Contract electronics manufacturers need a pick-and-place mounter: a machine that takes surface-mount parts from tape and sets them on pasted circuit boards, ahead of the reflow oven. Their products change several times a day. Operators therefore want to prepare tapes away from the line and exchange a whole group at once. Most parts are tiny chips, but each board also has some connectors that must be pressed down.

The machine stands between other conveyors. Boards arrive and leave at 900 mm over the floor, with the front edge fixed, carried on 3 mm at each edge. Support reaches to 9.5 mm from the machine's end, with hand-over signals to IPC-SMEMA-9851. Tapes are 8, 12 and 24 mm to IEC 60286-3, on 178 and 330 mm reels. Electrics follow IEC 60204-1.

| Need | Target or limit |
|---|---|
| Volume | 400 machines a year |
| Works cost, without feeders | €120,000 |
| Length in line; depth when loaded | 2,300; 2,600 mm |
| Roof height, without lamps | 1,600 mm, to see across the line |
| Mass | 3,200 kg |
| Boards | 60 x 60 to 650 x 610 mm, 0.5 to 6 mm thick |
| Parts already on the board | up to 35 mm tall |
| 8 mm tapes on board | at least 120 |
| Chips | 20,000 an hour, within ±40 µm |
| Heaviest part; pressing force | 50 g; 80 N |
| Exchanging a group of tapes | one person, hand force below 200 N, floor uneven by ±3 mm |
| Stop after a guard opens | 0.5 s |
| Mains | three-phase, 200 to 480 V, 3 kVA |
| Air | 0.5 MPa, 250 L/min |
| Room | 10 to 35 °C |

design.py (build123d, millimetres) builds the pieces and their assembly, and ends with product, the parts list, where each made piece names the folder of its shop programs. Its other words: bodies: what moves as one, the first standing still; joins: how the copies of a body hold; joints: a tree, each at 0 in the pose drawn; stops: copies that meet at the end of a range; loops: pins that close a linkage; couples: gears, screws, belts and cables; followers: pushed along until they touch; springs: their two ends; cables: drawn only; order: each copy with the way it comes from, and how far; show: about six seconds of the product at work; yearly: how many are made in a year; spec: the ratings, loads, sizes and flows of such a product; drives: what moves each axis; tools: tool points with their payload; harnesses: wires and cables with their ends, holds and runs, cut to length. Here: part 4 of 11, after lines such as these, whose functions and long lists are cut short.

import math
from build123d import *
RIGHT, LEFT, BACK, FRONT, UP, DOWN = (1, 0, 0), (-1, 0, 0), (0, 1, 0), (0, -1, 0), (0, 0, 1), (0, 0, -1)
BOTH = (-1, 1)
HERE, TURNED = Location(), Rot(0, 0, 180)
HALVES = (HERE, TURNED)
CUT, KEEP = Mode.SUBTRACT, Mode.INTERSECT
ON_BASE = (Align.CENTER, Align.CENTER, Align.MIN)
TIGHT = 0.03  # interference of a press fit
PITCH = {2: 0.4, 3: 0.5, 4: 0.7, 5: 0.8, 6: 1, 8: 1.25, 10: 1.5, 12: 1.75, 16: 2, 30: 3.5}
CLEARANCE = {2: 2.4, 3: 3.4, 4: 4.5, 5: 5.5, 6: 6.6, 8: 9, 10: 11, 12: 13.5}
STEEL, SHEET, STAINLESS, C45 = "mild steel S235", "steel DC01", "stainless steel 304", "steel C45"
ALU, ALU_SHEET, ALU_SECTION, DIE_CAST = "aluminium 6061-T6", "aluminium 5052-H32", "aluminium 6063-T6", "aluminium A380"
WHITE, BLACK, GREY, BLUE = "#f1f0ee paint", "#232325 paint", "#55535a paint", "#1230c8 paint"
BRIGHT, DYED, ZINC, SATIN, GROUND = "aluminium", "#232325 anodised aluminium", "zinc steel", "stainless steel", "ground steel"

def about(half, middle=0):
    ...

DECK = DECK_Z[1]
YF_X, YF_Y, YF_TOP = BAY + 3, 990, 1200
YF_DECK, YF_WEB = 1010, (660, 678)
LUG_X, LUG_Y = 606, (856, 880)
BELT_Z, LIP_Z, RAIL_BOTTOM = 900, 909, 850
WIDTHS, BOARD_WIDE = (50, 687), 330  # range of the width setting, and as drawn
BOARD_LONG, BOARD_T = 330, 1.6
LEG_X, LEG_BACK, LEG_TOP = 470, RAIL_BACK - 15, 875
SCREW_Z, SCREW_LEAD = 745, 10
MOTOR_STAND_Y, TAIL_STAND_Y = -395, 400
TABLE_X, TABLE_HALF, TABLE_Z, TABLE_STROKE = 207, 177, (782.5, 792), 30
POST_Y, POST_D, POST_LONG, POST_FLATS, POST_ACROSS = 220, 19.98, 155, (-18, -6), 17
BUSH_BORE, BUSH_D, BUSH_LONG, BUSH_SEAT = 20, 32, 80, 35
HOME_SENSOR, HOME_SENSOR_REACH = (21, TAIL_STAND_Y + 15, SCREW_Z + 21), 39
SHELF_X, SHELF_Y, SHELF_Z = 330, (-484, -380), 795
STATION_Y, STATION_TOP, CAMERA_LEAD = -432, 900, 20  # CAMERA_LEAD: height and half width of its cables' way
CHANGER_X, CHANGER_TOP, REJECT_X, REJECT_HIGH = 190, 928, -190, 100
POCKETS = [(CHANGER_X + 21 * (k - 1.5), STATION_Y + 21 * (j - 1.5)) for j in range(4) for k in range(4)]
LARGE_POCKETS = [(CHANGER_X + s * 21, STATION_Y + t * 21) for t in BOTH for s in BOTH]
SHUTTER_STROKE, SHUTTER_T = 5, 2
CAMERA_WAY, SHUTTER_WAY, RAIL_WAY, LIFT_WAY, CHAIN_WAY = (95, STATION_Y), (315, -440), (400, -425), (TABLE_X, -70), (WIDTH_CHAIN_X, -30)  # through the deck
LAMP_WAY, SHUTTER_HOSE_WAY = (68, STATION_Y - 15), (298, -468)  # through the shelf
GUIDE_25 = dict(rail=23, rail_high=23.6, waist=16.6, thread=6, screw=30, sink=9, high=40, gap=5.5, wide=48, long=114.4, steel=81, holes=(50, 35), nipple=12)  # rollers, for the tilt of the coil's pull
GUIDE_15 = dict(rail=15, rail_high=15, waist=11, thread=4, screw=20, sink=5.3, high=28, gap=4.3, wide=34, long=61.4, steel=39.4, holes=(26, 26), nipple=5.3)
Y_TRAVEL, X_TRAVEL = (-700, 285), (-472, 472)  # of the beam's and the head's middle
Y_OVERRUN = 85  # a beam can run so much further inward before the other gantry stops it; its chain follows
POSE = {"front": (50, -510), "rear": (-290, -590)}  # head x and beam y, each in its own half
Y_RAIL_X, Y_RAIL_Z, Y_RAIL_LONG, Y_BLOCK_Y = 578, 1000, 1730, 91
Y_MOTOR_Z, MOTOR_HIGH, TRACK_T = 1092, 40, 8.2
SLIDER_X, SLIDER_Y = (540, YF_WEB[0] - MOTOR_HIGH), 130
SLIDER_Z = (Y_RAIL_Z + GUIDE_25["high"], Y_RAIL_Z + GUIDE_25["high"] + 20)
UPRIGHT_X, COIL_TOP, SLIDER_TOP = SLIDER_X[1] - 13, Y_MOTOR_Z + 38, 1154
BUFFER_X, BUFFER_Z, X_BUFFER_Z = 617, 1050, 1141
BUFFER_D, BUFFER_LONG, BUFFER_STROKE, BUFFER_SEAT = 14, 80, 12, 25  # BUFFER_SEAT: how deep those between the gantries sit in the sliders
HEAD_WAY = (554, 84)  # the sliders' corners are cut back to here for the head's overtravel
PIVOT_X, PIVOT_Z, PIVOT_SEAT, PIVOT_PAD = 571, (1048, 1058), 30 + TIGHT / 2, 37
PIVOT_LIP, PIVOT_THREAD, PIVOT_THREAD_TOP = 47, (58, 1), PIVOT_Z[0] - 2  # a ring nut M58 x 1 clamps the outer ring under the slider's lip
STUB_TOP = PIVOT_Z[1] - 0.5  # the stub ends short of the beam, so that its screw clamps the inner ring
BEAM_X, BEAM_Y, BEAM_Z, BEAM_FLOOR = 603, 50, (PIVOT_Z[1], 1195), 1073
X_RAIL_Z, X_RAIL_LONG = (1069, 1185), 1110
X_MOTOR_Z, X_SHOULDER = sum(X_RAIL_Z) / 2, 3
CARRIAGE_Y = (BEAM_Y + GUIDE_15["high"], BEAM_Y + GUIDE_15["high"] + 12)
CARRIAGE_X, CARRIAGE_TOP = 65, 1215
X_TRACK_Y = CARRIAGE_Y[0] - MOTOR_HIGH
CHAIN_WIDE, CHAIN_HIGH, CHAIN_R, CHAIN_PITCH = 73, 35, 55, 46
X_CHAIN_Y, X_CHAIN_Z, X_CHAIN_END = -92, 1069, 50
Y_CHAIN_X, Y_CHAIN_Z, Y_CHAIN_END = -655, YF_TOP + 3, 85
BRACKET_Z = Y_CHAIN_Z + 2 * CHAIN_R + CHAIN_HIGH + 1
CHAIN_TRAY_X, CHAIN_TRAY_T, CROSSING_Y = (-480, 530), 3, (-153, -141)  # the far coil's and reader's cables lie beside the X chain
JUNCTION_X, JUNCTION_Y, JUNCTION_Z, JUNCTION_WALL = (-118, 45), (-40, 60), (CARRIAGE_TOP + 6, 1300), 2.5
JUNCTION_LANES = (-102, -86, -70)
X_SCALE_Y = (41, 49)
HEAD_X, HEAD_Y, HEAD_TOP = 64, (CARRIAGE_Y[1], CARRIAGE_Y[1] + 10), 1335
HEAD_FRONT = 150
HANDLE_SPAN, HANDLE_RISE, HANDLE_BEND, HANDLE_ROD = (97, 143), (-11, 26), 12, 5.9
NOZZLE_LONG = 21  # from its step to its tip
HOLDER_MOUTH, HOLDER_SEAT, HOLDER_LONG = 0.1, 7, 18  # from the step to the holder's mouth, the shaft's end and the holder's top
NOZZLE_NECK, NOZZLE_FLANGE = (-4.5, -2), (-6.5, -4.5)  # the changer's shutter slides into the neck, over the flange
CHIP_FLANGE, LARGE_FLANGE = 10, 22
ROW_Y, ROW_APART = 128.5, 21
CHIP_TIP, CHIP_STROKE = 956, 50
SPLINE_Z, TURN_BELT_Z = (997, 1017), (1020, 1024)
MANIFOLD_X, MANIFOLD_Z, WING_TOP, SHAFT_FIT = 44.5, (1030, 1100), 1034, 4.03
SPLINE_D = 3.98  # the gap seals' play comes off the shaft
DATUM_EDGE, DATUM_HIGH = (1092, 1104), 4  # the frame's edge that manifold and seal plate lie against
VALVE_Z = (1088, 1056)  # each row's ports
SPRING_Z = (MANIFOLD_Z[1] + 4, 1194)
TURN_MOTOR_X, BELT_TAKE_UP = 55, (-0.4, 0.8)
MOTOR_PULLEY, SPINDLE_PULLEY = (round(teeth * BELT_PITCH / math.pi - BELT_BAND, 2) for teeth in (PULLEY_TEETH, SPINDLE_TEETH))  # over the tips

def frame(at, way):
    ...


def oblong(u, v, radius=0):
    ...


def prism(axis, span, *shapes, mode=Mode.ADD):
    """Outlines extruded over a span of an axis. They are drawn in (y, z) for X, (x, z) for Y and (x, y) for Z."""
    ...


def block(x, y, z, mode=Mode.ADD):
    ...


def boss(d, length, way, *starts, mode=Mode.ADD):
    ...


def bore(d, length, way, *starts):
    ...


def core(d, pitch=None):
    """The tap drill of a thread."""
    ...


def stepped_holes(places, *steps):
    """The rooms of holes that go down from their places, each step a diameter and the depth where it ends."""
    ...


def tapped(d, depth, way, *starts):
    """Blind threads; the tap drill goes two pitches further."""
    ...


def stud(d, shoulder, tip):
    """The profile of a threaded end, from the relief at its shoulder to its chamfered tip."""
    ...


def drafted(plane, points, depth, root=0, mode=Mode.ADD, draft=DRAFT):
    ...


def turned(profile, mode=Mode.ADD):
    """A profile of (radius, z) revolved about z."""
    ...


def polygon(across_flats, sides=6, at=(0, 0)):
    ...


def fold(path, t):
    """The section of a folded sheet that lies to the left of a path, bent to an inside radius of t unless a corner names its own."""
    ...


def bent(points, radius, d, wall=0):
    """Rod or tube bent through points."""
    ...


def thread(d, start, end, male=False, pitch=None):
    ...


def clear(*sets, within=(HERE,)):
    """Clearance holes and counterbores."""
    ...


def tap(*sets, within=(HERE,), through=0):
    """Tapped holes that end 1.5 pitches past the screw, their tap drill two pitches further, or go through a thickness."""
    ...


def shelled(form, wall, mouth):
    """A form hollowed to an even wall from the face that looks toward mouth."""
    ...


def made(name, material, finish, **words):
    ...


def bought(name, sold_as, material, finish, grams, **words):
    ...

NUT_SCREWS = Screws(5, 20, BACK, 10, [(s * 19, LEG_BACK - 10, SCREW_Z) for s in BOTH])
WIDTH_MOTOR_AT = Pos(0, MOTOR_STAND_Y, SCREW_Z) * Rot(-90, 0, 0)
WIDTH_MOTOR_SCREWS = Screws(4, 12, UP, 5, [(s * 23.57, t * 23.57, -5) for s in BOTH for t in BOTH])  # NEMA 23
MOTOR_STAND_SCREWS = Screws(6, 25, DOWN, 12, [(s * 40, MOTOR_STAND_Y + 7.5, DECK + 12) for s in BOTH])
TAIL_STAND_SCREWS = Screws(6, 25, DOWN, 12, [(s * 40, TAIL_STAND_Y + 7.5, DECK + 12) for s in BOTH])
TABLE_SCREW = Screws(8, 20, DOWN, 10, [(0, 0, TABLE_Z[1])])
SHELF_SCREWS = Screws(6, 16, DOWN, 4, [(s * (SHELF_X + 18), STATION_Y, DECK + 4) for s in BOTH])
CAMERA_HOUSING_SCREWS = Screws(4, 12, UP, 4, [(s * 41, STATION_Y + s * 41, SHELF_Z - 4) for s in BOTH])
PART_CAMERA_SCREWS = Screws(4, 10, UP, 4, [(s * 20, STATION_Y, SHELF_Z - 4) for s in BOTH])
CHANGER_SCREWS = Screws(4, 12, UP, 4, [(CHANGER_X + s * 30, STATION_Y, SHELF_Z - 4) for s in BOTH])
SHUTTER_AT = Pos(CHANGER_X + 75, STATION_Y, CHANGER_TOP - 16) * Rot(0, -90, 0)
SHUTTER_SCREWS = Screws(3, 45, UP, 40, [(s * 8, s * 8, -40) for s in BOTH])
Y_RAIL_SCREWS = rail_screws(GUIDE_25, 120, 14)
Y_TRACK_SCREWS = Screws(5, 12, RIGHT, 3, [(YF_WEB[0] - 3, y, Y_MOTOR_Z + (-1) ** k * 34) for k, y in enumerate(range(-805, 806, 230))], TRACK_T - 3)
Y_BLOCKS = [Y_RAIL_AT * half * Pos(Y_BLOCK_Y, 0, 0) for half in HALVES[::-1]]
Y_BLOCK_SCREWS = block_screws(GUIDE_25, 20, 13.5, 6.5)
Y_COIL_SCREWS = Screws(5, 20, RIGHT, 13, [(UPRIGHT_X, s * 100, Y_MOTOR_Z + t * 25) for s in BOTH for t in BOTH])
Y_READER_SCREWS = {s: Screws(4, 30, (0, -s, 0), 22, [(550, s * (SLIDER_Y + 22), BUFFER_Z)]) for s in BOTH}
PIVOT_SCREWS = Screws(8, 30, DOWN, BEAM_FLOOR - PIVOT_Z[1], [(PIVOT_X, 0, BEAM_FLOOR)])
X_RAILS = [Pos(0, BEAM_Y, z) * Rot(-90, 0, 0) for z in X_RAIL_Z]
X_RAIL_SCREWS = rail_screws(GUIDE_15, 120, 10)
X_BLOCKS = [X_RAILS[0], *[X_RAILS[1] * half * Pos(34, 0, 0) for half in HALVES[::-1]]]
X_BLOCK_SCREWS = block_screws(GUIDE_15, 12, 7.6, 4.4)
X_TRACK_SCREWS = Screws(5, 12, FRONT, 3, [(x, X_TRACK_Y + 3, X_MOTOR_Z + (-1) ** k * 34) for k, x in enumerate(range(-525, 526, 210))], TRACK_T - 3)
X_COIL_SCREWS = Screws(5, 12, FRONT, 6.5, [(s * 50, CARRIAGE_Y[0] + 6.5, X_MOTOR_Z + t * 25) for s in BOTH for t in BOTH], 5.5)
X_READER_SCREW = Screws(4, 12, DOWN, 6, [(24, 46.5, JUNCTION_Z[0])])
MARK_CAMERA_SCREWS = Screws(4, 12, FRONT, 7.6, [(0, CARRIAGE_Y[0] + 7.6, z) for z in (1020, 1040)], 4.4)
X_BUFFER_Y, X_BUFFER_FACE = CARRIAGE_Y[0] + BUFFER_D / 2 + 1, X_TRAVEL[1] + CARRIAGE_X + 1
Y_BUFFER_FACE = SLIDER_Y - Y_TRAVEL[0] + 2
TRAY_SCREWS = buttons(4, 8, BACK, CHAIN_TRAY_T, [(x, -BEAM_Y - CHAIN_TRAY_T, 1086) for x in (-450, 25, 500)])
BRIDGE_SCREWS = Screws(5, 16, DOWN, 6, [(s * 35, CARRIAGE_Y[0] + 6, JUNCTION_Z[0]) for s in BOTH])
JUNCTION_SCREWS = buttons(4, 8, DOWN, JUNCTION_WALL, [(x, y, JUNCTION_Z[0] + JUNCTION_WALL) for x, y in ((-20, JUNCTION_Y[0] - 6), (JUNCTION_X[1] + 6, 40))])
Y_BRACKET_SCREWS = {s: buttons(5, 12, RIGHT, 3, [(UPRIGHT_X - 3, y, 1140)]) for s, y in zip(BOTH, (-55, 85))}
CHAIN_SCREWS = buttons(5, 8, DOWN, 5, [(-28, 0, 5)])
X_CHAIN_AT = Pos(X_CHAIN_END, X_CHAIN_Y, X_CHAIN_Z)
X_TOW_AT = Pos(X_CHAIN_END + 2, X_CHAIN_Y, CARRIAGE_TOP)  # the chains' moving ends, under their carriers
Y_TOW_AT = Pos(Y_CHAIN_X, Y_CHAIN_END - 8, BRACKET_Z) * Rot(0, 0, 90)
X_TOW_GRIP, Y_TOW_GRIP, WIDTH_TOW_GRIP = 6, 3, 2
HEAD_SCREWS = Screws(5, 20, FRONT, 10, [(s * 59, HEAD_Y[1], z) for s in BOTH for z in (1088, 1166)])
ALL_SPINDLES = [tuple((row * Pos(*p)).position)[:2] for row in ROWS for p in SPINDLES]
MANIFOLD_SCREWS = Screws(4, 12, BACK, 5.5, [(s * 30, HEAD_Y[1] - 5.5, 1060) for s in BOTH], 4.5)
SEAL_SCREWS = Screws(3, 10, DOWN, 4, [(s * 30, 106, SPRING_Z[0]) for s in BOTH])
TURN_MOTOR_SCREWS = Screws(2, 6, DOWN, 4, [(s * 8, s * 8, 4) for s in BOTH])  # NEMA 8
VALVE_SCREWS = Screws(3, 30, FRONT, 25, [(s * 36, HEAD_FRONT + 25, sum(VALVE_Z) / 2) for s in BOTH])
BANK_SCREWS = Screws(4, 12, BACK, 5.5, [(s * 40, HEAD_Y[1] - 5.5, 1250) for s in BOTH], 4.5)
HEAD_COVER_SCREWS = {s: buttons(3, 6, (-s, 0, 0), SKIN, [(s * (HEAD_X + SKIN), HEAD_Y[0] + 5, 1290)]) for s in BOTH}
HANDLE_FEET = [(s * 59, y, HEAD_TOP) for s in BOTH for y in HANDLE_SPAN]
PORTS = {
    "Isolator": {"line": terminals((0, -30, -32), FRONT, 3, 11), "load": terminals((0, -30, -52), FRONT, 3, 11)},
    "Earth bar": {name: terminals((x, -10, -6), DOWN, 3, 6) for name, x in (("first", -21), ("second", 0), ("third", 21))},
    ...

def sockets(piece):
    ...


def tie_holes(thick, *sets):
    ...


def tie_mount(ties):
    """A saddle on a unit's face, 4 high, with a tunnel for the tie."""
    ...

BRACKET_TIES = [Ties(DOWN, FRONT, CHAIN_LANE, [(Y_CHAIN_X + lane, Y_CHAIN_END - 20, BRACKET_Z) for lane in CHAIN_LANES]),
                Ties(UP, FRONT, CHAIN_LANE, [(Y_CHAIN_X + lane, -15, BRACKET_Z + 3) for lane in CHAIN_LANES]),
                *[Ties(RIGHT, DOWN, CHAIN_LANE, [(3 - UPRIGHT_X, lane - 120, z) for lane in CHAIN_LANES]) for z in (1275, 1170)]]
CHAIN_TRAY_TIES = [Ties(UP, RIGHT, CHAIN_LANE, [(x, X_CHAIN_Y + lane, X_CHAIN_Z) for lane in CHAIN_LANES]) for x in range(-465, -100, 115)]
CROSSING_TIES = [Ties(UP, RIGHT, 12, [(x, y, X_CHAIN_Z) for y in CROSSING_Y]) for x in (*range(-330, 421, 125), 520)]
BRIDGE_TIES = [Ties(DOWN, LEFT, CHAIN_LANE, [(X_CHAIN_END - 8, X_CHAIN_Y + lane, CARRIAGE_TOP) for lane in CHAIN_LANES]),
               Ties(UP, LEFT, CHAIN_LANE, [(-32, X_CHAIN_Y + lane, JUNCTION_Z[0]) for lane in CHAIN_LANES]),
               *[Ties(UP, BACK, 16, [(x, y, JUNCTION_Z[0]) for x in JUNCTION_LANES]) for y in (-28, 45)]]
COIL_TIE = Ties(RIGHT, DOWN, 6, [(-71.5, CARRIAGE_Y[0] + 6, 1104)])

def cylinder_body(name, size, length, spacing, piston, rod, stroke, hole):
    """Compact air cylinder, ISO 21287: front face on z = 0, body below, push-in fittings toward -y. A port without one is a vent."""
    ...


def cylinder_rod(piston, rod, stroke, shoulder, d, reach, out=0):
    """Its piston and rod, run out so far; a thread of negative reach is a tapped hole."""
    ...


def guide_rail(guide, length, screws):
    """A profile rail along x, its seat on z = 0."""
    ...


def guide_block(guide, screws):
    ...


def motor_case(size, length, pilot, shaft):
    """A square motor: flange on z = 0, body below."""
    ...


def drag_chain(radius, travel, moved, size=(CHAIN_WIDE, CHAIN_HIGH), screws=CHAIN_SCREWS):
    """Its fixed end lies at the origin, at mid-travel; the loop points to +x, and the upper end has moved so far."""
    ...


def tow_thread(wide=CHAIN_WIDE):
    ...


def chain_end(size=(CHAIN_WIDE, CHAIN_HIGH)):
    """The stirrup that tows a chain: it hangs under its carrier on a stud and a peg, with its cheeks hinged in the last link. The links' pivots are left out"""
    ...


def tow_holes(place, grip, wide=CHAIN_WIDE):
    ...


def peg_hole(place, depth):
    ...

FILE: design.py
WIDTH_DRIVE = "ball screw stepper motor NEMA 23, 1.2 N m, ball screw 16 x 10, 790 long"


@bought("Width motor", WIDTH_DRIVE, "laminated steel", "black paint", 720)
def make_width_motor():
    with BuildPart() as motor:
        add(motor_case(57, 56, 38.1, 10))
        prism("Z", (-56, -5), *[oblong(about(6, s * 25), about(6, t * 25)) for s in BOTH for t in BOTH], mode=CUT)
        block(about(28.5), about(28.5), (-5, 0))
        bore(10.06, 5, DOWN, (0, 0, 0))
        sockets("Width motor")
        clear(WIDTH_MOTOR_SCREWS)
    return motor.part


@bought("Width screw", WIDTH_DRIVE, "bearing steel", "bright steel", 1250)
def make_width_screw():
    with BuildPart() as screw:
        tail = TAIL_STAND_Y - MOTOR_STAND_Y
        turned([(0, -51.4), (5, -51.4), (5, 1.6), (8, 1.6), (8, tail), (5, tail), (5, tail + 10), (0, tail + 10)])
    return screw.part


@bought("Width nut", WIDTH_DRIVE, "bearing steel", "grey steel", 241)
def make_width_nut():
    with BuildPart() as nut:
        face = (0, LEG_BACK - 10, SCREW_Z)
        boss(48, 10, BACK, face)
        block(about(24), (LEG_BACK - 10, LEG_BACK), about(20, SCREW_Z), KEEP)
        boss(28, 57, BACK, face)
        bore(16.1, 57, BACK, face)
        clear(NUT_SCREWS)
    return nut.part


def stand(y, screws):
    half = [(50, DECK), (50, DECK + 12), (29, DECK + 12, 5.5), (29, SCREW_Z + 29, 2)]
    prism("Y", (y, y + 15), half + [(-x, *rest) for x, *rest in half[::-1]])
    clear(screws)


@made("Motor stand", ALU, BRIGHT)
def make_motor_stand():
    with BuildPart() as part:
        stand(MOTOR_STAND_Y, MOTOR_STAND_SCREWS)
        bore(38.2, 15, BACK, (0, MOTOR_STAND_Y, SCREW_Z))
        block(about(9), (MOTOR_STAND_Y, MOTOR_STAND_Y + 15), (SCREW_Z, SCREW_Z + 29), CUT)  # the screw drops in from above
        tap(WIDTH_MOTOR_SCREWS, within=[WIDTH_MOTOR_AT], through=15)
    return part.part


@made("Tail stand", ALU, BRIGHT)
def make_tail_stand():
    with BuildPart() as part:
        stand(TAIL_STAND_Y, TAIL_STAND_SCREWS)
        bore(26 - TIGHT / 2, 8, BACK, (0, TAIL_STAND_Y, SCREW_Z))  # N7, bearing 6000
        bore(22, 15, BACK, (0, TAIL_STAND_Y, SCREW_Z))
        bore(8, 15, FRONT, HOME_SENSOR)  # M8 x 1
    return part.part


@bought("Width sensor", "inductive proximity switch M8 x 1, 40 long, factor 1, range 3 on aluminium, PNP 24 V", "stainless steel", SATIN, 14, threads=[thread(8, (0, 0, 0), (0, 0, HOME_SENSOR_REACH), True, 1)])
def make_width_sensor():
    """It finds the nut leg at the widest setting."""
    with BuildPart() as sensor:
        boss(8, HOME_SENSOR_REACH, UP, (0, 0, 0))
        prism("Z", (-4, 0), polygon(13))
        boss(7, 12, DOWN, (0, 0, 0))
    return sensor.part


def ring(inside, outside, z):
    with BuildPart() as part:
        turned(oblong((inside / 2, outside / 2), z))
    return part.part


def make_tail_bearing_outer():
    return ring(15.2, 26, (0, 8))


def make_tail_bearing_inner():
    return ring(10, 15.1, (0, 8))


@made("Lift table", STEEL, "nickel", threads=[thread(10, (0, s * POST_Y, TABLE_Z[0]), (0, s * POST_Y, TABLE_Z[1])) for s in BOTH])
def make_lift_table():
    with BuildPart() as table:
        prism("Z", TABLE_Z, oblong(about(TABLE_HALF), about(345), 6))
        bore(10, 10, UP, *[(0, s * POST_Y, TABLE_Z[0]) for s in BOTH])
        clear(TABLE_SCREW)
    return table.part


@made("Table post", "bearing steel 100Cr6", GROUND, threads=[thread(10, (0, 0, 2 * PITCH[10]), (0, 0, 12), True)])
def make_table_post():
    with BuildPart() as post:
        turned([(0, -POST_LONG), (POST_D / 2 - 1, -POST_LONG), (POST_D / 2, 2 - POST_LONG), (POST_D / 2, 0), *stud(10, 0, 12)])
        for s in BOTH:
            block((s * POST_ACROSS / 2, s * POST_D), about(POST_D), POST_FLATS, CUT)
    return post.part


@bought("Ball bush", "long press-in linear ball bush without grooves, 20 x 32 x 80, 1.4 kN", "bearing steel", GROUND, 180)
def make_ball_bush():
    return ring(BUSH_BORE, BUSH_D, (-BUSH_SEAT, BUSH_LONG - BUSH_SEAT))


@bought("Lift cylinder", "compact air cylinder 40 x 30 with two reed switches, inside thread M8", "aluminium", BRIGHT, 420)
def make_lift_cylinder():
    return cylinder_body("Lift cylinder", 54.5, 75, 38, 40, 12, TABLE_STROKE, 5.1)


@bought("Lift rod", "compact air cylinder 40 x 30 with two reed switches, inside thread M8", "stainless steel", SATIN, 56, threads=[thread(8, (0, 0, 7.5), (0, 0, -6.5))])
def make_lift_rod():
    return cylinder_rod(40, 12, TABLE_STROKE, 7.5, 8, -14)


@bought("Support pin", "pot magnet 20 x 12 with a board support pin that is set from 79 to 87 high", "NdFeB magnet", SATIN, 45)
def make_support_pin():
    with BuildPart() as pin:
        high = LIP_Z - BOARD_T - TABLE_STROKE - TABLE_Z[1]  # it meets the clamped board as the table ends its stroke
        turned([(0, 0), (10, 0), (10, 12), (3, 16), (3, high - 10), (1, high), (0, high)])
    return pin.part


@bought("Circuit board", "customer's circuit board 330 x 330 x 1.6", "FR4", "#17703a plastic", 320, prop=True)
def make_circuit_board():
    with BuildPart() as board:
        prism("Z", (0, BOARD_T), oblong(about(BOARD_LONG / 2), (0, BOARD_WIDE), 3))
    return board.part

# ---------------------------------------------------------------- part cameras, nozzle changers, reject boxes

@made("Station shelf", STEEL, BLACK)
def make_station_shelf():
    with BuildPart() as shelf:
        under = SHELF_Z - 4
        prism("Y", SHELF_Y, fold([(-SHELF_X - 30, DECK), (4 - SHELF_X, DECK), (4 - SHELF_X, under), (SHELF_X - 4, under), (SHELF_X - 4, DECK), (SHELF_X + 30, DECK)], 4))
        for d, way in ((22, CAMERA_WAY), (14, LAMP_WAY), (22, SHUTTER_HOSE_WAY)):
            bore(d + 0.5, 4, DOWN, (*way, SHELF_Z))
        clear(SHELF_SCREWS, CAMERA_HOUSING_SCREWS, PART_CAMERA_SCREWS, CHANGER_SCREWS)
    return shelf.part


CAMERA_SECTION, CAMERA_ROOM = oblong(about(48), about(48, STATION_Y), 5), oblong(about(32), about(32, STATION_Y), 10)


@made("Camera housing", ALU_SECTION, DYED)
def make_camera_housing():
    with BuildPart() as housing:
        prism("Z", (SHELF_Z, STATION_TOP), CAMERA_SECTION)
        prism("Z", (SHELF_Z, STATION_TOP), CAMERA_ROOM, mode=CUT)
        bore(86, 30, DOWN, (0, STATION_Y, STATION_TOP))  # lamp well
        bore(90.2, 2, DOWN, (0, STATION_Y, STATION_TOP))
        block((30, 48), about(CAMERA_LEAD, STATION_Y), (SHELF_Z, SHELF_Z + CAMERA_LEAD), CUT)  # cable way
        tap(CAMERA_HOUSING_SCREWS)
    return housing.part


@bought("Part camera", "machine vision camera 12 MP with lens, 24 V 4 W", "aluminium", "black paint", 260, threads=PART_CAMERA_SCREWS.threads())
def make_part_camera():
    with BuildPart() as camera:
        block(about(26), about(22, STATION_Y), (SHELF_Z, SHELF_Z + 32))
        boss(36, 36, UP, (0, STATION_Y, SHELF_Z + 32))
        bore(28, 3, DOWN, (0, STATION_Y, SHELF_Z + 68))
        sockets("Part camera")
        tap(PART_CAMERA_SCREWS)
    return camera.part


LAMP_RING = (50, 85)


@made("Lamp board", "FR4", "white plastic")
def make_lamp_board():
    return ring(*LAMP_RING, (0, BOARD_T))


@bought("Camera glass", "coated window glass 90 x 2", "glass", "clear", 32)
def make_camera_glass():
    with BuildPart() as glass:
        boss(90, 2, DOWN, (0, 0, 0))
    return glass.part


CHANGER_SECTION = [(CHANGER_X + x, CHANGER_TOP + z, radius) for x, z, radius in (
    (-40, SHELF_Z - CHANGER_TOP, 1), (40, SHELF_Z - CHANGER_TOP, 1), (40, -36, 6), (75, -36, 1), (75, -2, 1), (68, -2, 1), (68, -27, 1), (48, -27, 1), (48, 3, 1), (-48, 3, 1), (-48, -24, 3), (-40, -30, 3))]
CHANGER_HOLLOW = oblong(about(32, CHANGER_X), (SHELF_Z + 13, CHANGER_TOP - 28), 8)


def nozzle_rack(pockets, flange):
    with BuildPart() as rack:
        x, top = CHANGER_X, CHANGER_TOP
        prism("Y", about(48, STATION_Y), CHANGER_SECTION)
        prism("Y", about(48, STATION_Y), CHANGER_HOLLOW, mode=CUT)
        block(about(48, x), about(42.15, STATION_Y), (top, top + 3), CUT)  # the shutter's way
        tapped(4, 10, DOWN, (x, STATION_Y, top))
        bore(flange + 0.2, 2.1, DOWN, *[(*p, top) for p in pockets])
        bore(flange - 1.5, NOZZLE_LONG - 1, DOWN, *[(*p, top) for p in pockets])
        bore(7, 7, LEFT, (x + 75, STATION_Y, top - 16))
        tap(CHANGER_SCREWS)
        tap(SHUTTER_SCREWS, within=[SHUTTER_AT], through=7)
    return rack.part


@made("Nozzle changer", ALU_SECTION, DYED)
def make_nozzle_changer():
    return nozzle_rack(POCKETS, CHIP_FLANGE)


@made("Large nozzle changer", ALU_SECTION, DYED)
def make_large_nozzle_changer():
    return nozzle_rack(LARGE_POCKETS, LARGE_FLANGE)


def rack_shutter(pockets, flange):
    """Shut, it lies over more than half of each flange's rim."""
    x, top = CHANGER_X, CHANGER_TOP
    half = [(-42, 42, 2), (48, 42, 2), (48, 8, 3), (63, 8, 0)]
    with BuildPart() as shutter:
        prism("Y", about(42, STATION_Y), fold([(x - 42, top), (x + 63 - SHUTTER_T, top), (x + 63 - SHUTTER_T, top - 22)], SHUTTER_T))
        prism("Z", about(30, top), [(x + u, STATION_Y + s * v, radius) for s in BOTH for u, v, radius in half[::-s]], mode=KEEP)
        prism("Z", about(3, top), oblong((x - 3, x + SHUTTER_STROKE + 3), about(2.65, STATION_Y), 2.5), mode=CUT)
        bore(flange + 0.5, SHUTTER_T, UP, *[(u + SHUTTER_STROKE, v, top) for u, v in pockets])  # keyholes
        bore(7.5, SHUTTER_T, UP, *[(*p, top) for p in pockets])
        bore(3, SHUTTER_T, LEFT, (x + 63, STATION_Y, top - 16))  # M3
    return shutter.part


@made("Changer shutter", STAINLESS, SATIN)
def make_changer_shutter():
    return rack_shutter(POCKETS, CHIP_FLANGE)


@made("Large changer shutter", STAINLESS, SATIN)
def make_large_changer_shutter():
    return rack_shutter(LARGE_POCKETS, LARGE_FLANGE)


@bought("Shutter cylinder", "compact air cylinder 12 x 5 with two reed switches, long rod with outside thread M3", "aluminium", BRIGHT, 75)
def make_shutter_cylinder():
    return cylinder_body("Shutter cylinder", 27.5, 40, 16, 12, 6, SHUTTER_STROKE, 3.3)


@bought("Shutter rod", "compact air cylinder 12 x 5 with two reed switches, long rod with outside thread M3", "stainless steel", SATIN, 8, threads=[thread(3, (0, 0, 12), (0, 0, 18), True)])
def make_shutter_rod():
    return cylinder_rod(12, 6, SHUTTER_STROKE, 12, 3, 6)


def reject_box_form():
    with BuildPart() as form:
        drafted(Plane.XY.offset(REJECT_HIGH), oblong(about(55), about(40), 10), -REJECT_HIGH, 4)
    return form.part


@made("Reject box", "PP ESD", "black plastic")
def make_reject_box():
    return shelled(reject_box_form(), 2, UP)


# ---------------------------------------------------------------- gantries

Y_GUIDE = "profile rail 25, 1730 long, holes at 120, with four long roller carriages, 33.9 kN, 975 N m in roll"
X_GUIDE = "profile rail 15, 1110 long, holes at 120, with standard carriages, 11.4 kN"
Y_MOTOR = "linear motor 420 N, peak 900 N, coil 244 x 77, track 1680"
X_MOTOR = "linear motor 210 N, peak 450 N, coil 146 x 77, track 1092"
Y_ENCODER = "open linear encoder, steel tape 1700, 0.1 micron, absolute, 5 V"
X_ENCODER = "open linear encoder, steel tape 1070, 0.1 micron, absolute, 5 V"
PIVOT_BEARING = "crossed roller bearing with one-piece rings, preloaded, 30 x 55 x 10"


@bought("Y rail", Y_GUIDE, "bearing steel", GROUND, 5330)
def make_y_rail():
    return guide_rail(GUIDE_25, Y_RAIL_LONG, Y_RAIL_SCREWS)


@bought("Y block", Y_GUIDE, "bearing steel", GROUND, 750, threads=Y_BLOCK_SCREWS.threads())
def make_y_block():
    return guide_block(GUIDE_25, Y_BLOCK_SCREWS)


@bought("Y magnet track", Y_MOTOR, "steel and NdFeB magnet", "nickel", 6830)
def make_y_magnet_track():
    with BuildPart() as track:
        block((YF_WEB[0] - TRACK_T, YF_WEB[0]), about(840), about(40, Y_MOTOR_Z))
        clear(Y_TRACK_SCREWS)
    return track.part


@bought("Y coil", Y_MOTOR, "steel, copper and epoxy", "black", 2600, threads=Y_COIL_SCREWS.threads())
def make_y_coil():
    with BuildPart() as coil:
        prism("X", (SLIDER_X[1], YF_WEB[0] - TRACK_T - 0.5), oblong(about(122), about(38.5, Y_MOTOR_Z), 4))
        block((644, 651), (CROSSING_Y[0] - 7, -118), about(8, Y_MOTOR_Z))  # cable outlet
        sockets("Y coil")
        tap(Y_COIL_SCREWS)
    return coil.part


@bought("Y scale", Y_ENCODER, "stainless steel", "gold", 48)
def make_y_scale():
    with BuildPart() as tape:
        block((YF_X - 0.3, YF_X), about(850), about(6, 985))
    return tape.part


@bought("Y reader", "read head for an open linear encoder, side-looking, 5 V", "aluminium", "black paint", 45)
def make_y_reader():
    with BuildPart() as reader:
        prism("Y", (-SLIDER_Y - 22, -SLIDER_Y), [(544, 976), (YF_X - 1.1, 976), (YF_X - 1.1, 996), (553.5, 1002), (553.5, 1058), (544, 1058)])
        sockets("Y reader")
        clear(Y_READER_SCREWS[-1])
    return reader.part


ABSORBER = ("hydraulic shock absorber M14 x 1.5 with lock nut, stroke 12, 30 J, 50 J as an emergency stop", "steel", "blackened steel", 65)
ABSORBER_THREAD = [thread(BUFFER_D, (0, 0, -BUFFER_STROKE - 8), (0, 0, -BUFFER_LONG), True, 1.5)]


def shock_absorber(reach):
    """Its striker's face lies on z = 0."""
    nose = -BUFFER_STROKE - 2
    with BuildPart() as buffer:
        turned([(0, -BUFFER_LONG), (BUFFER_D / 2, -BUFFER_LONG), (BUFFER_D / 2, nose - 5), (2, nose - 5), (2, -2), (5, -2), (5, 0, 0.5), (0, 0)])
        prism("Z", (nose - 5, nose), polygon(12))
        prism("Z", (-reach, 4 - reach), polygon(17))
    return buffer.part


@bought("Axis buffer", *ABSORBER, threads=ABSORBER_THREAD)
def make_axis_buffer():
    return shock_absorber(LUG_Y[0] - Y_BUFFER_FACE)


@bought("Carriage buffer", *ABSORBER, threads=ABSORBER_THREAD)
def make_carriage_buffer():
    return shock_absorber(UPRIGHT_X - X_BUFFER_FACE)


@bought("Gantry buffer", *ABSORBER, threads=ABSORBER_THREAD)
def make_gantry_buffer():
    return shock_absorber(BUFFER_LONG - BUFFER_SEAT)


def slider_section(stock=0):
    """The extrusion, with stock on the faces for guide blocks and coil."""
    low, outer = SLIDER_Z[0] - stock, SLIDER_X[1] + stock
    return [(SLIDER_X[0], low), (outer, low), (outer, SLIDER_TOP), (UPRIGHT_X, SLIDER_TOP, 1), (UPRIGHT_X, SLIDER_Z[1]), (SLIDER_X[0], SLIDER_Z[1], 1)]


SLIDER_SHOULDERS = [oblong(sorted((s * 100, s * (SLIDER_Y + 20))), (COIL_TOP, SLIDER_TOP + 20), 10) for s in BOTH]


def head_way(ahead):
    return oblong((SLIDER_X[0] - 14, HEAD_WAY[0]), sorted((ahead * HEAD_WAY[1], ahead * (SLIDER_Y + 14))), 5.5)


def y_slider(ahead):
    """ahead: the end that points to the other gantry."""
    prism("Y", about(SLIDER_Y), slider_section())
    prism("X", SLIDER_X, *SLIDER_SHOULDERS, mode=CUT)
    prism("Z", SLIDER_Z, head_way(ahead), mode=CUT)
    bore(BUFFER_D, 13, RIGHT, (UPRIGHT_X, ahead * X_BUFFER_Y, X_BUFFER_Z))  # M14 x 1.5
    add(stepped_holes([frame((Y_RAIL_X, ahead * SLIDER_Y, BUFFER_Z), (0, ahead, 0))], (BUFFER_D, BUFFER_SEAT + 3), (core(BUFFER_D, 1.5), BUFFER_SEAT + 6)), mode=CUT)
    steps = ((PIVOT_THREAD[0], PIVOT_THREAD_TOP + 0.5), (core(*PIVOT_THREAD), PIVOT_Z[0] + 0.5), (55 - TIGHT, PIVOT_Z[1]), (PIVOT_LIP, SLIDER_Z[1]))  # the seat is P7, crossed roller bearing
    add(stepped_holes([frame((PIVOT_X, 0, SLIDER_Z[0]), DOWN)], *[(d, z - SLIDER_Z[0]) for d, z in steps]), mode=CUT)
    clear(Y_BLOCK_SCREWS, within=Y_BLOCKS)
    clear(Y_COIL_SCREWS)


@made("Fixed slider", "aluminium 7075-T6", BRIGHT)
def make_fixed_slider():
    with BuildPart() as slider:
        y_slider(-1)
        tap(Y_READER_SCREWS[1])
        tap(*Y_BRACKET_SCREWS.values(), through=13)
    return slider.part


LEAF_Y = (34, 59)
LEAF_SLOT = [(602, LEAF_Y[0], 1), (597, LEAF_Y[0], 2.5), (597, LEAF_Y[1], 2.5), (UPRIGHT_X - 0.3, LEAF_Y[1], 2.5)]
LEAF_WINDOWS = [*[oblong(x, sorted(s * y for y in LEAF_Y), 2.5) for s in BOTH for x in ((SLIDER_X[0] - 5, 546), (547.5, 595.5))], LEAF_SLOT + [(x, -y, radius) for x, y, radius in LEAF_SLOT[::-1]]]
LEAF_RELIEF, LEAF_FOOT = oblong((SLIDER_X[0] - 14, UPRIGHT_X - 1), about(LEAF_Y[1]), 5.5), SLIDER_Z[0] + 0.5  # the leaves stand clear of the guide blocks


@made("Floating slider", "aluminium 7075-T6", BRIGHT)
def make_floating_slider():
    """Its pivot hangs on four leaves, which give along the beam as that warms."""
    with BuildPart() as slider:
        y_slider(1)
        tap(Y_READER_SCREWS[-1])
        prism("Z", (SLIDER_Z[0], LEAF_FOOT), LEAF_RELIEF, mode=CUT)
        prism("Z", SLIDER_Z, *LEAF_WINDOWS, mode=CUT)
    return slider.part


@bought("Pivot outer ring", PIVOT_BEARING, "bearing steel", GROUND, 70)
def make_pivot_outer_ring():
    return ring(42.6, 55, PIVOT_Z)


@bought("Pivot inner ring", PIVOT_BEARING, "bearing steel", GROUND, 50)
def make_pivot_inner_ring():
    return ring(30, 42.5, PIVOT_Z)


@made("Pivot stub", C45, "blackened steel")
def make_pivot_stub():
    with BuildPart() as stub:
        low, high = PIVOT_Z[0], STUB_TOP
        turned([(0, low - 6), (18.5, low - 6), (18.5, low), (PIVOT_SEAT / 2, low), (PIVOT_SEAT / 2, high - 0.5), (14.5, high), (0, high)])
        tap(PIVOT_SCREWS, within=[Pos(-PIVOT_X, 0, 0)], through=16)
    return stub.part


PIVOT_NUT_BORE, PIVOT_NUT_PINS = PIVOT_PAD + 2, (4, 48)  # PIVOT_NUT_PINS: diameter and circle of the holes for a pin spanner


@made("Pivot nut", C45, "blackened steel")
def make_pivot_nut():
    """Its nose bears on the outer ring alone. It is set with thread lock."""
    (d, pitch), (pin, circle), low, high = PIVOT_THREAD, PIVOT_NUT_PINS, SLIDER_Z[0], PIVOT_Z[0]
    root = d / 2 - pitch
    with BuildPart() as nut:
        turned([(PIVOT_NUT_BORE / 2, low), (d / 2, low), (d / 2, PIVOT_THREAD_TOP - pitch), (root, PIVOT_THREAD_TOP), (27, PIVOT_THREAD_TOP), (27, high),
                (PIVOT_LIP / 2, high), (PIVOT_LIP / 2, high - 1), (PIVOT_NUT_BORE / 2, high - 1)])
        with Locations((0, 0, low)), PolarLocations(circle / 2, 4):
            Cylinder(pin / 2, pin, align=ON_BASE, mode=CUT)
    return nut.part


def beam_face(stock=0):
    """The seats of the rails, each with a shoulder along its inner side, and of the magnet track between them."""
    shoulder = X_RAIL_Z[1] - X_MOTOR_Z - GUIDE_15["rail"] / 2 + stock
    half = [(X_TRACK_Y, 42), (BEAM_Y + X_SHOULDER, 42), (BEAM_Y + X_SHOULDER, shoulder), (BEAM_Y, shoulder)]
    seats = [(y, X_MOTOR_Z + s * z) for s in BOTH for y, z in half[::s]]
    return [(y + stock, z) for y, z in ((BEAM_Y, BEAM_Z[0]), *seats, (BEAM_Y, BEAM_Z[1]))]


BEAM_BACK = [(-BEAM_Y, BEAM_Z[1], 1), (-BEAM_Y, BEAM_Z[0], 1)]
BEAM_HOLLOW = oblong((-44, 28), (BEAM_FLOOR, BEAM_Z[1] - 4), 5)
BEAM_SLOTS = [oblong(about(34, s * 245), about(9, z), 8.9) for s in BOTH for z in (1106, 1144)]
BEAM_STEP = (SLIDER_X[0] - 3, SLIDER_Z[1] + 1)  # clear of the slider


@made("Beam", ALU_SECTION, BRIGHT)
def make_beam():
    with BuildPart() as beam:
        prism("X", about(BEAM_X), beam_face() + BEAM_BACK)
        prism("X", about(BEAM_X), BEAM_HOLLOW, mode=CUT)
        bore(18, 4, DOWN, *[(s * PIVOT_X, 0, BEAM_Z[1]) for s in BOTH])  # over the pivots' screws
        for s in BOTH:
            block((s * BEAM_STEP[0], s * BEAM_X), about(BEAM_Y), (BEAM_Z[0], BEAM_STEP[1]), CUT)
        boss(PIVOT_PAD, BEAM_STEP[1] - BEAM_Z[0], UP, *[(s * PIVOT_X, 0, BEAM_Z[0]) for s in BOTH])  # seats on the inner rings
        prism("Y", (-BEAM_Y, -44), *BEAM_SLOTS, mode=CUT)
        clear(PIVOT_SCREWS, within=HALVES)
        tap(X_RAIL_SCREWS, within=X_RAILS)
        tap(X_TRACK_SCREWS, TRAY_SCREWS)
    return beam.part


@bought("X rail", X_GUIDE, "bearing steel", GROUND, 1580)
def make_x_rail():
    return guide_rail(GUIDE_15, X_RAIL_LONG, X_RAIL_SCREWS)


@bought("X block", X_GUIDE, "bearing steel", GROUND, 180, threads=X_BLOCK_SCREWS.threads())
def make_x_block():
    return guide_block(GUIDE_15, X_BLOCK_SCREWS)


@bought("X magnet track", X_MOTOR, "steel and NdFeB magnet", "nickel", 4440)
def make_x_magnet_track():
    with BuildPart() as track:
        block(about(546), (X_TRACK_Y, X_TRACK_Y + TRACK_T), about(40, X_MOTOR_Z))
        clear(X_TRACK_SCREWS)
    return track.part


@bought("X coil", X_MOTOR, "steel, copper and epoxy", "black", 1500, threads=X_COIL_SCREWS.threads())
def make_x_coil():
    with BuildPart() as coil:
        prism("Y", (X_TRACK_Y + TRACK_T + 0.5, CARRIAGE_Y[0]), oblong(about(73), about(38.5, X_MOTOR_Z), 4))
        block((-94, -70), (BEAM_Y + 12, CARRIAGE_Y[0]), (1096, 1122))  # terminal box
        block((-79, -75.5), (CARRIAGE_Y[0], CARRIAGE_Y[0] + 9), about(6, 1104))
        tie_mount(COIL_TIE)
        sockets("X coil")
        tap(X_COIL_SCREWS)
    return coil.part


@bought("X scale", X_ENCODER, "stainless steel", "gold", 20)
def make_x_scale():
    with BuildPart() as tape:
        block(about(535), X_SCALE_Y, (BEAM_Z[1], BEAM_Z[1] + 0.3))
    return tape.part


@bought("X reader", "read head for an open linear encoder, down-looking, 5 V", "aluminium", "black paint", 22, threads=X_READER_SCREW.threads())
def make_x_reader():
    with BuildPart() as reader:
        block((-3, 33), (X_SCALE_Y[0] - 1, 53), (BEAM_Z[1] + 1.1, CARRIAGE_TOP))
        sockets("X reader")
        tap(X_READER_SCREW)
    return reader.part


@bought("Mark camera", "board camera with lens and ring light, 24 V 3 W", "aluminium", "black paint", 130, threads=MARK_CAMERA_SCREWS.threads())
def make_mark_camera():
    with BuildPart() as camera:
        block(about(15), (CARRIAGE_Y[0] - 34, CARRIAGE_Y[0]), (1012, 1048))
        boss(20, 20, DOWN, (0, CARRIAGE_Y[0] - 17, 1012))
        boss(32, 10, DOWN, (0, CARRIAGE_Y[0] - 17, 995))
        bore(16, 6, UP, (0, CARRIAGE_Y[0] - 17, 985))
        sockets("Mark camera")
        tap(MARK_CAMERA_SCREWS)
    return camera.part


@made("X carriage", ALU, DYED)
def make_x_carriage():
    with BuildPart() as plate:
        half = [(15, 1010), (22, 1048, 6), (CARRIAGE_X, 1084), (CARRIAGE_X, CARRIAGE_TOP)]
        prism("Y", CARRIAGE_Y, half + [(-x, *rest) for x, *rest in half[::-1]])
        clear(X_BLOCK_SCREWS, within=X_BLOCKS)
        clear(X_COIL_SCREWS, MARK_CAMERA_SCREWS)
        tap(HEAD_SCREWS, through=12)
        tap(BRIDGE_SCREWS)
    return plate.part


@made("Chain bridge", ALU, BRIGHT)
def make_chain_bridge():
    """The chain ends under its tongue; the lines come up through the gap beside that and turn into the junction cover."""
    with BuildPart() as bridge:
        left, right = JUNCTION_X[0], JUNCTION_X[1] + 14
        tip, root = X_CHAIN_Y - CHAIN_WIDE / 2 - 2, X_CHAIN_Y + CHAIN_WIDE / 2
        prism("Z", (CARRIAGE_TOP, JUNCTION_Z[0]), [(left, CARRIAGE_Y[1], 3), (left, JUNCTION_Y[0] - 8, 3), (-60, tip, 10), (-24, tip, 3), (-24, root - 4, 3), (34, root - 4, 3), (34, tip, 3), (right, tip, 3), (right, CARRIAGE_Y[1], 3)])
        bore(8.2, 6, UP, PORTS["X reader"]["lead"].at)
        tie_holes(6, *BRIDGE_TIES)
        tow_holes(X_TOW_AT, X_TOW_GRIP)
        clear(BRIDGE_SCREWS, X_READER_SCREW)
        tap(JUNCTION_SCREWS)
    return bridge.part


def junction_block():
    back, top = JUNCTION_Y[0], JUNCTION_Z[1]
    with BuildPart() as form:
        drafted(Plane.XY.offset(JUNCTION_Z[0]), oblong(JUNCTION_X, JUNCTION_Y), top - JUNCTION_Z[0])
        prism("X", JUNCTION_X, [(back + 14, top), (back, top), (back, top - 14)], mode=CUT)
        fillet(form.edges().filter_by(lambda edge: edge.center().Z > JUNCTION_Z[0] + 1), 1.5 * JUNCTION_WALL)
    return form.part


def junction_ears():
    for x, y, _ in JUNCTION_SCREWS.points:
        drafted(Plane.XY.offset(JUNCTION_Z[0]), oblong(about(8, x), about(8, y), 2), JUNCTION_WALL)


@made("Junction cover", "PC-ABS V0", "#33333a plastic")
def make_junction_cover():
    notch = [(JUNCTION_LANES[1] + s * half, JUNCTION_Z[0] + z, radius) for s in BOTH for half, z, radius in ((27, 0, 0), (25, 28, 4))[::-s]]
    with BuildPart() as cover:
        add(shelled(junction_block(), JUNCTION_WALL, DOWN))
        junction_ears()
        prism("Y", JUNCTION_Y, notch, mode=CUT)  # lines in and out
        clear(JUNCTION_SCREWS)
    return cover.part


@made("Chain tray", SHEET, BLACK)
def make_chain_tray():
    under = X_CHAIN_Z - CHAIN_TRAY_T
    with BuildPart() as tray:
        prism("X", CHAIN_TRAY_X, fold([(CROSSING_Y[0] - 12, under), (-BEAM_Y, under), (-BEAM_Y, 1094)], CHAIN_TRAY_T))
        tie_holes(CHAIN_TRAY_T, *CHAIN_TRAY_TIES, *CROSSING_TIES)
        clear(TRAY_SCREWS)
        tap(CHAIN_SCREWS, within=[X_CHAIN_AT])
        peg_hole(X_CHAIN_AT, CHAIN_TRAY_T)
    return tray.part


@made("Chain bracket", ALU_SHEET, BRIGHT)
def make_chain_bracket():
    """The Y chain ends under its top; the lines come up through the gap in that, and run down its inner face to the beam."""
    with BuildPart() as bracket:
        outer = Y_CHAIN_X - CHAIN_WIDE / 2 - 2
        prism("Y", (-158, Y_CHAIN_END), fold([(outer, BRACKET_Z), (-UPRIGHT_X, BRACKET_Z), (-UPRIGHT_X, 1126)], 3))
        prism("Z", (BRACKET_Z, BRACKET_Z + 3), oblong((outer - 10, Y_CHAIN_X + 31), (-8, Y_CHAIN_END - 27), 4), mode=CUT)
        prism("X", (-UPRIGHT_X, 3 - UPRIGHT_X), oblong((-65, 55), (1165, 1315), 15), mode=CUT)
        prism("X", (-UPRIGHT_X, 3 - UPRIGHT_X), oblong(about(12, X_BUFFER_Y), (1110, X_BUFFER_Z + 12), 4), mode=CUT)  # round the shock absorber
        tie_holes(3, *BRACKET_TIES)
        tow_holes(Y_TOW_AT, Y_TOW_GRIP)
        clear(*Y_BRACKET_SCREWS.values(), within=[TURNED])
    return bracket.part


X_RUNS = {name: (X_TRAVEL[1] - X_TRAVEL[0], x) for name, (x, _) in POSE.items()}
Y_RUNS = {name: (Y_TRAVEL[1] - Y_TRAVEL[0] + 2 * Y_OVERRUN, y - sum(Y_TRAVEL) / 2) for name, (_, y) in POSE.items()}
CHAINS = {f"{name} {axis}": f"drag chain 25 x 57 inside, R 55, travel {runs[name][0]}, with end brackets, {nozzles}-nozzle fill" for name, nozzles in zip(POSE, (16, 3)) for axis, runs in (("x", X_RUNS), ("y", Y_RUNS))}


@bought("Front X chain", CHAINS["front x"], "pa6 glass filled", "black plastic", 608)
def make_front_x_chain():
    return drag_chain(CHAIN_R, *X_RUNS["front"])


@bought("Front X chain end", CHAINS["front x"], "pa6 glass filled", "black plastic", 12, threads=tow_thread())
def make_front_x_chain_end():
    return chain_end()


@bought("Rear X chain", CHAINS["rear x"], "pa6 glass filled", "black plastic", 608)
def make_rear_x_chain():
    return drag_chain(CHAIN_R, *X_RUNS["rear"])


@bought("Rear X chain end", CHAINS["rear x"], "pa6 glass filled", "black plastic", 12, threads=tow_thread())
def make_rear_x_chain_end():
    return chain_end()


@bought("Front Y chain", CHAINS["front y"], "pa6 glass filled", "black plastic", 700)
def make_front_y_chain():
    return drag_chain(CHAIN_R, *Y_RUNS["front"])


@bought("Front Y chain end", CHAINS["front y"], "pa6 glass filled", "black plastic", 12, threads=tow_thread())
def make_front_y_chain_end():
    return chain_end()


@bought("Rear Y chain", CHAINS["rear y"], "pa6 glass filled", "black plastic", 700)
def make_rear_y_chain():
    return drag_chain(CHAIN_R, *Y_RUNS["rear"])


@bought("Rear Y chain end", CHAINS["rear y"], "pa6 glass filled", "black plastic", 12, threads=tow_thread())
def make_rear_y_chain_end():
    return chain_end()


# ---------------------------------------------------------------- heads

def head_plate(bottom):
    block(about(HEAD_X), HEAD_Y, (bottom, HEAD_TOP))
    clear(HEAD_SCREWS)


@made("Chip head frame", ALU, BRIGHT)
def make_chip_head_frame():
    with BuildPart() as part:
        head_plate(SPLINE_Z[0])
        for s in BOTH:
            block((s * (HEAD_X - 10), s * HEAD_X), (HEAD_Y[1], HEAD_FRONT), (HEAD_TOP - 15, HEAD_TOP))  # ears for the handles
        bore(6, 12, DOWN, *HANDLE_FEET)
        block((MANIFOLD_X, MANIFOLD_X + 6), (HEAD_Y[1], HEAD_Y[1] + DATUM_HIGH), DATUM_EDGE)  # both rows of bores are set out from this edge and the plate's face
        block(about(48), (HEAD_Y[1], HEAD_FRONT - 2), SPLINE_Z)
        prism("Y", HEAD_Y, *[oblong(about(12, x), (1275, 1322), 5) for x in (-33, 0, 33)], oblong(about(40), (1112, 1195), 8), mode=CUT)
        bore(9.5 - TIGHT, SPLINE_Z[1] - SPLINE_Z[0], UP, *[(*p, SPLINE_Z[0]) for p in ALL_SPINDLES])
        clear(MANIFOLD_SCREWS, BANK_SCREWS)
        tap(*HEAD_COVER_SCREWS.values())
    return part.part


@made("Head handle", STAINLESS, "#e8e8e8 paint")
def make_head_handle():
    with BuildPart() as handle:
        bent([(0, y, z) for y, s in zip(HANDLE_SPAN, BOTH) for z in HANDLE_RISE[::-s]], HANDLE_BEND, HANDLE_ROD)
    return handle.part


def take_up_slots(d, points):
    """A turn motor slides outward in them to tension its belt."""
    back, out = BELT_TAKE_UP
    return [oblong(sorted((s * (TURN_MOTOR_X + x + back - d / 2), s * (TURN_MOTOR_X + x + out + d / 2))), about(d / 2, ROW_Y - s * y), d / 2) for s in BOTH for x, y, _ in points]


PILOT_SLOTS, TURN_SCREW_SLOTS = take_up_slots(15.1, [(0, 0, 0)]), take_up_slots(CLEARANCE[2], TURN_MOTOR_SCREWS.points)


@made("Manifold", ALU, BRIGHT)
def make_manifold():
    """Each shaft's cross hole stays in its own chamber over the whole stroke."""
    with BuildPart() as manifold:
        low, top = MANIFOLD_Z
        block(about(MANIFOLD_X), (HEAD_Y[1], HEAD_FRONT), MANIFOLD_Z)
        wing = [(MANIFOLD_X - 1, 20, 0), (MANIFOLD_X, 20, 0), (MANIFOLD_X, 12, 7.5), (TURN_MOTOR_X + 12, 12, 2)]  # for a motor
        prism("Z", (low, WING_TOP), *[[(t * x, ROW_Y + s * y, radius) for s in BOTH for x, y, radius in wing[::-s]] for t in BOTH])
        bore(6.5, top - low - 6, DOWN, *[(*p, top) for p in ALL_SPINDLES])
        with Locations(*[frame((*p, low + 6), DOWN) for p in ALL_SPINDLES]):
            Cone(3.25, 1.25, 1.2, align=ON_BASE, mode=CUT)  # the drill's point
        bore(SHAFT_FIT, 6, UP, *[(*p, low) for p in ALL_SPINDLES])  # gap seals
        for z, spindles in zip(VALVE_Z, (ALL_SPINDLES[:8], ALL_SPINDLES[8:])):
            bore(2, HEAD_FRONT - spindles[0][1], BACK, *[(x, y, z) for x, y in spindles])
        prism("Z", (low, WING_TOP), *PILOT_SLOTS, *TURN_SCREW_SLOTS, mode=CUT)
        tap(MANIFOLD_SCREWS, SEAL_SCREWS, VALVE_SCREWS)
    return manifold.part

@made("Seal plate", "bronze CuSn12", "bronze")
def make_seal_plate():
    with BuildPart() as plate:
        block(about(MANIFOLD_X), (HEAD_Y[1], HEAD_FRONT), (MANIFOLD_Z[1], SPRING_Z[0]))
        bore(SHAFT_FIT, 4, UP, *[(*p, MANIFOLD_Z[1]) for p in ALL_SPINDLES])
        clear(SEAL_SCREWS)
    return plate.part


SPLINE = "rotary ball spline 4 mm, hollow shaft 3.98 x 216, lapped end, with support bearings and flanged 24-tooth pulley"
SHAFT_MOTORS = "16-axis shaft motor unit with encoders and drivers on a CAN bus, 48 V, 5 N, peak 15 N, stroke 52"
TURN_SERVO = "servo motor 20 flange with encoder, 24 V 10 W, 0.03 N m"
HOLLOW_SERVO = "hollow-shaft servo motor 20 flange with encoder and rotary air inlet, 24 V 20 W, 0.1 N m"
SCREW_SLIDE = "ball screw actuator 22 wide, lead 6, stroke 92, braked servo motor 24 V 50 W, 140 N"


@bought("Spline housing", SPLINE, "bearing steel", GROUND, 6)
def make_spline_housing():
    return ring(7.05, 9.5, SPLINE_Z)


@bought("Spline nut", SPLINE, "bearing steel", GROUND, 7)
def make_spline_nut():
    with BuildPart() as nut:
        low, top, r = SPLINE_Z[0] - 0.05, SPLINE_Z[1] + 0.05, SPINDLE_PULLEY / 2
        under, over = TURN_BELT_Z[0] - 0.3, TURN_BELT_Z[1] + 0.3
        turned([(2.02, low - 1), (4, low - 1), (4, low), (3.5, low), (3.5, top), (4.4, top), (4.4, under), (r, under), (r, over), (4.4, over), (4.4, over + 1), (2.02, over + 1)])
    return nut.part


@bought("Spline shaft", SPLINE, "bearing steel", GROUND, 18, threads=[thread(4, (0, 0, SPRING_Z[1]), (0, 0, SPRING_Z[1] + 6), True)])
def make_spline_shaft():
    with BuildPart() as shaft:
        low, port = CHIP_TIP + NOZZLE_LONG + HOLDER_SEAT, MANIFOLD_Z[1] - 8
        boss(SPLINE_D, SPRING_Z[1] - low, UP, (0, 0, low))
        boss(4, 6, UP, (0, 0, SPRING_Z[1]))  # M4
        bore(2, port + 2 - low, UP, (0, 0, low))
        bore(1.5, 4, BACK, (0, -2, port))
    return shaft.part


FINGERS, FINGER_SLIT, HOLDER_SLITS = 14, 0.3, 5
HOLDER_BORE = [(3.575, HOLDER_MOUTH), (3.575, 3), (3.15, 4.2), (3.15, 4.3), (3.575, 5.2), (3.575, FINGERS)]  # drawn free: the bead's upper flank stands 0.2 inside the groove's edge


def holder_sleeve():
    with BuildPart() as sleeve:
        turned([*HOLDER_BORE, (SHAFT_FIT / 2, FINGERS), (SHAFT_FIT / 2, HOLDER_LONG), (3.9, HOLDER_LONG), (3.9, 3), (4.9, 2), (4.9, HOLDER_MOUTH)])
    return sleeve.part


@made("Nozzle holder", "stainless steel 17-4PH", SATIN)
def make_nozzle_holder():
    """Nozzle holder 7: bore 7.15. Ten spring fingers press their bead on the edge of the nozzle's groove with 10 N. They centre and turn the nozzle,
    and draw its ground end onto the shaft's lapped end, which seals. It stays seated up to 7 N and pulls out at 12 N."""
    with BuildPart() as holder:
        add(holder_sleeve())
        with PolarLocations(0, HOLDER_SLITS):
            Box(10, FINGER_SLIT, FINGERS - 0.5, align=ON_BASE, mode=CUT)
    return holder.part


def nozzle(flange, stem, tip):
    """Nozzle 7: shank 7.0 x 7, groove 5.5, step 10. tip: from the bore round to the stem, with heights over the nozzle's end."""
    (low, high), under_step = NOZZLE_FLANGE, NOZZLE_NECK[1]
    with BuildPart() as part:
        turned([*[(r, z - NOZZLE_LONG) for r, z in tip], (stem / 2, low), (flange / 2, low), (flange / 2, high), (3.4, high), (3.4, under_step), (5, under_step), (5, 0),
                (3.5, 0), (3.5, 2.6), (2.75, 3.3), (2.75, 4.1), (3.5, 4.6), (3.5, 6.4), (3, HOLDER_SEAT), (1.5, HOLDER_SEAT)])
    return part.part


FINE_TIP = [(1.5, 9), (0.35, 5), (0.35, 0), (0.8, 0), (0.8, 3), (2.5, 8)]


@made("Chip nozzle", "ceramic ZrO2", "black ceramic")
def make_chip_nozzle():
    """It holds with 0.03 N: chips to 0.2 g."""
    return nozzle(CHIP_FLANGE, 5, FINE_TIP)


@made("Medium nozzle", "stainless steel 303", "blackened steel")
def make_medium_nozzle():
    """It holds with 0.6 N: packages to 10 x 10 and 2 g."""
    return nozzle(CHIP_FLANGE, 5, [(1.5, 0), (2.5, 0)])
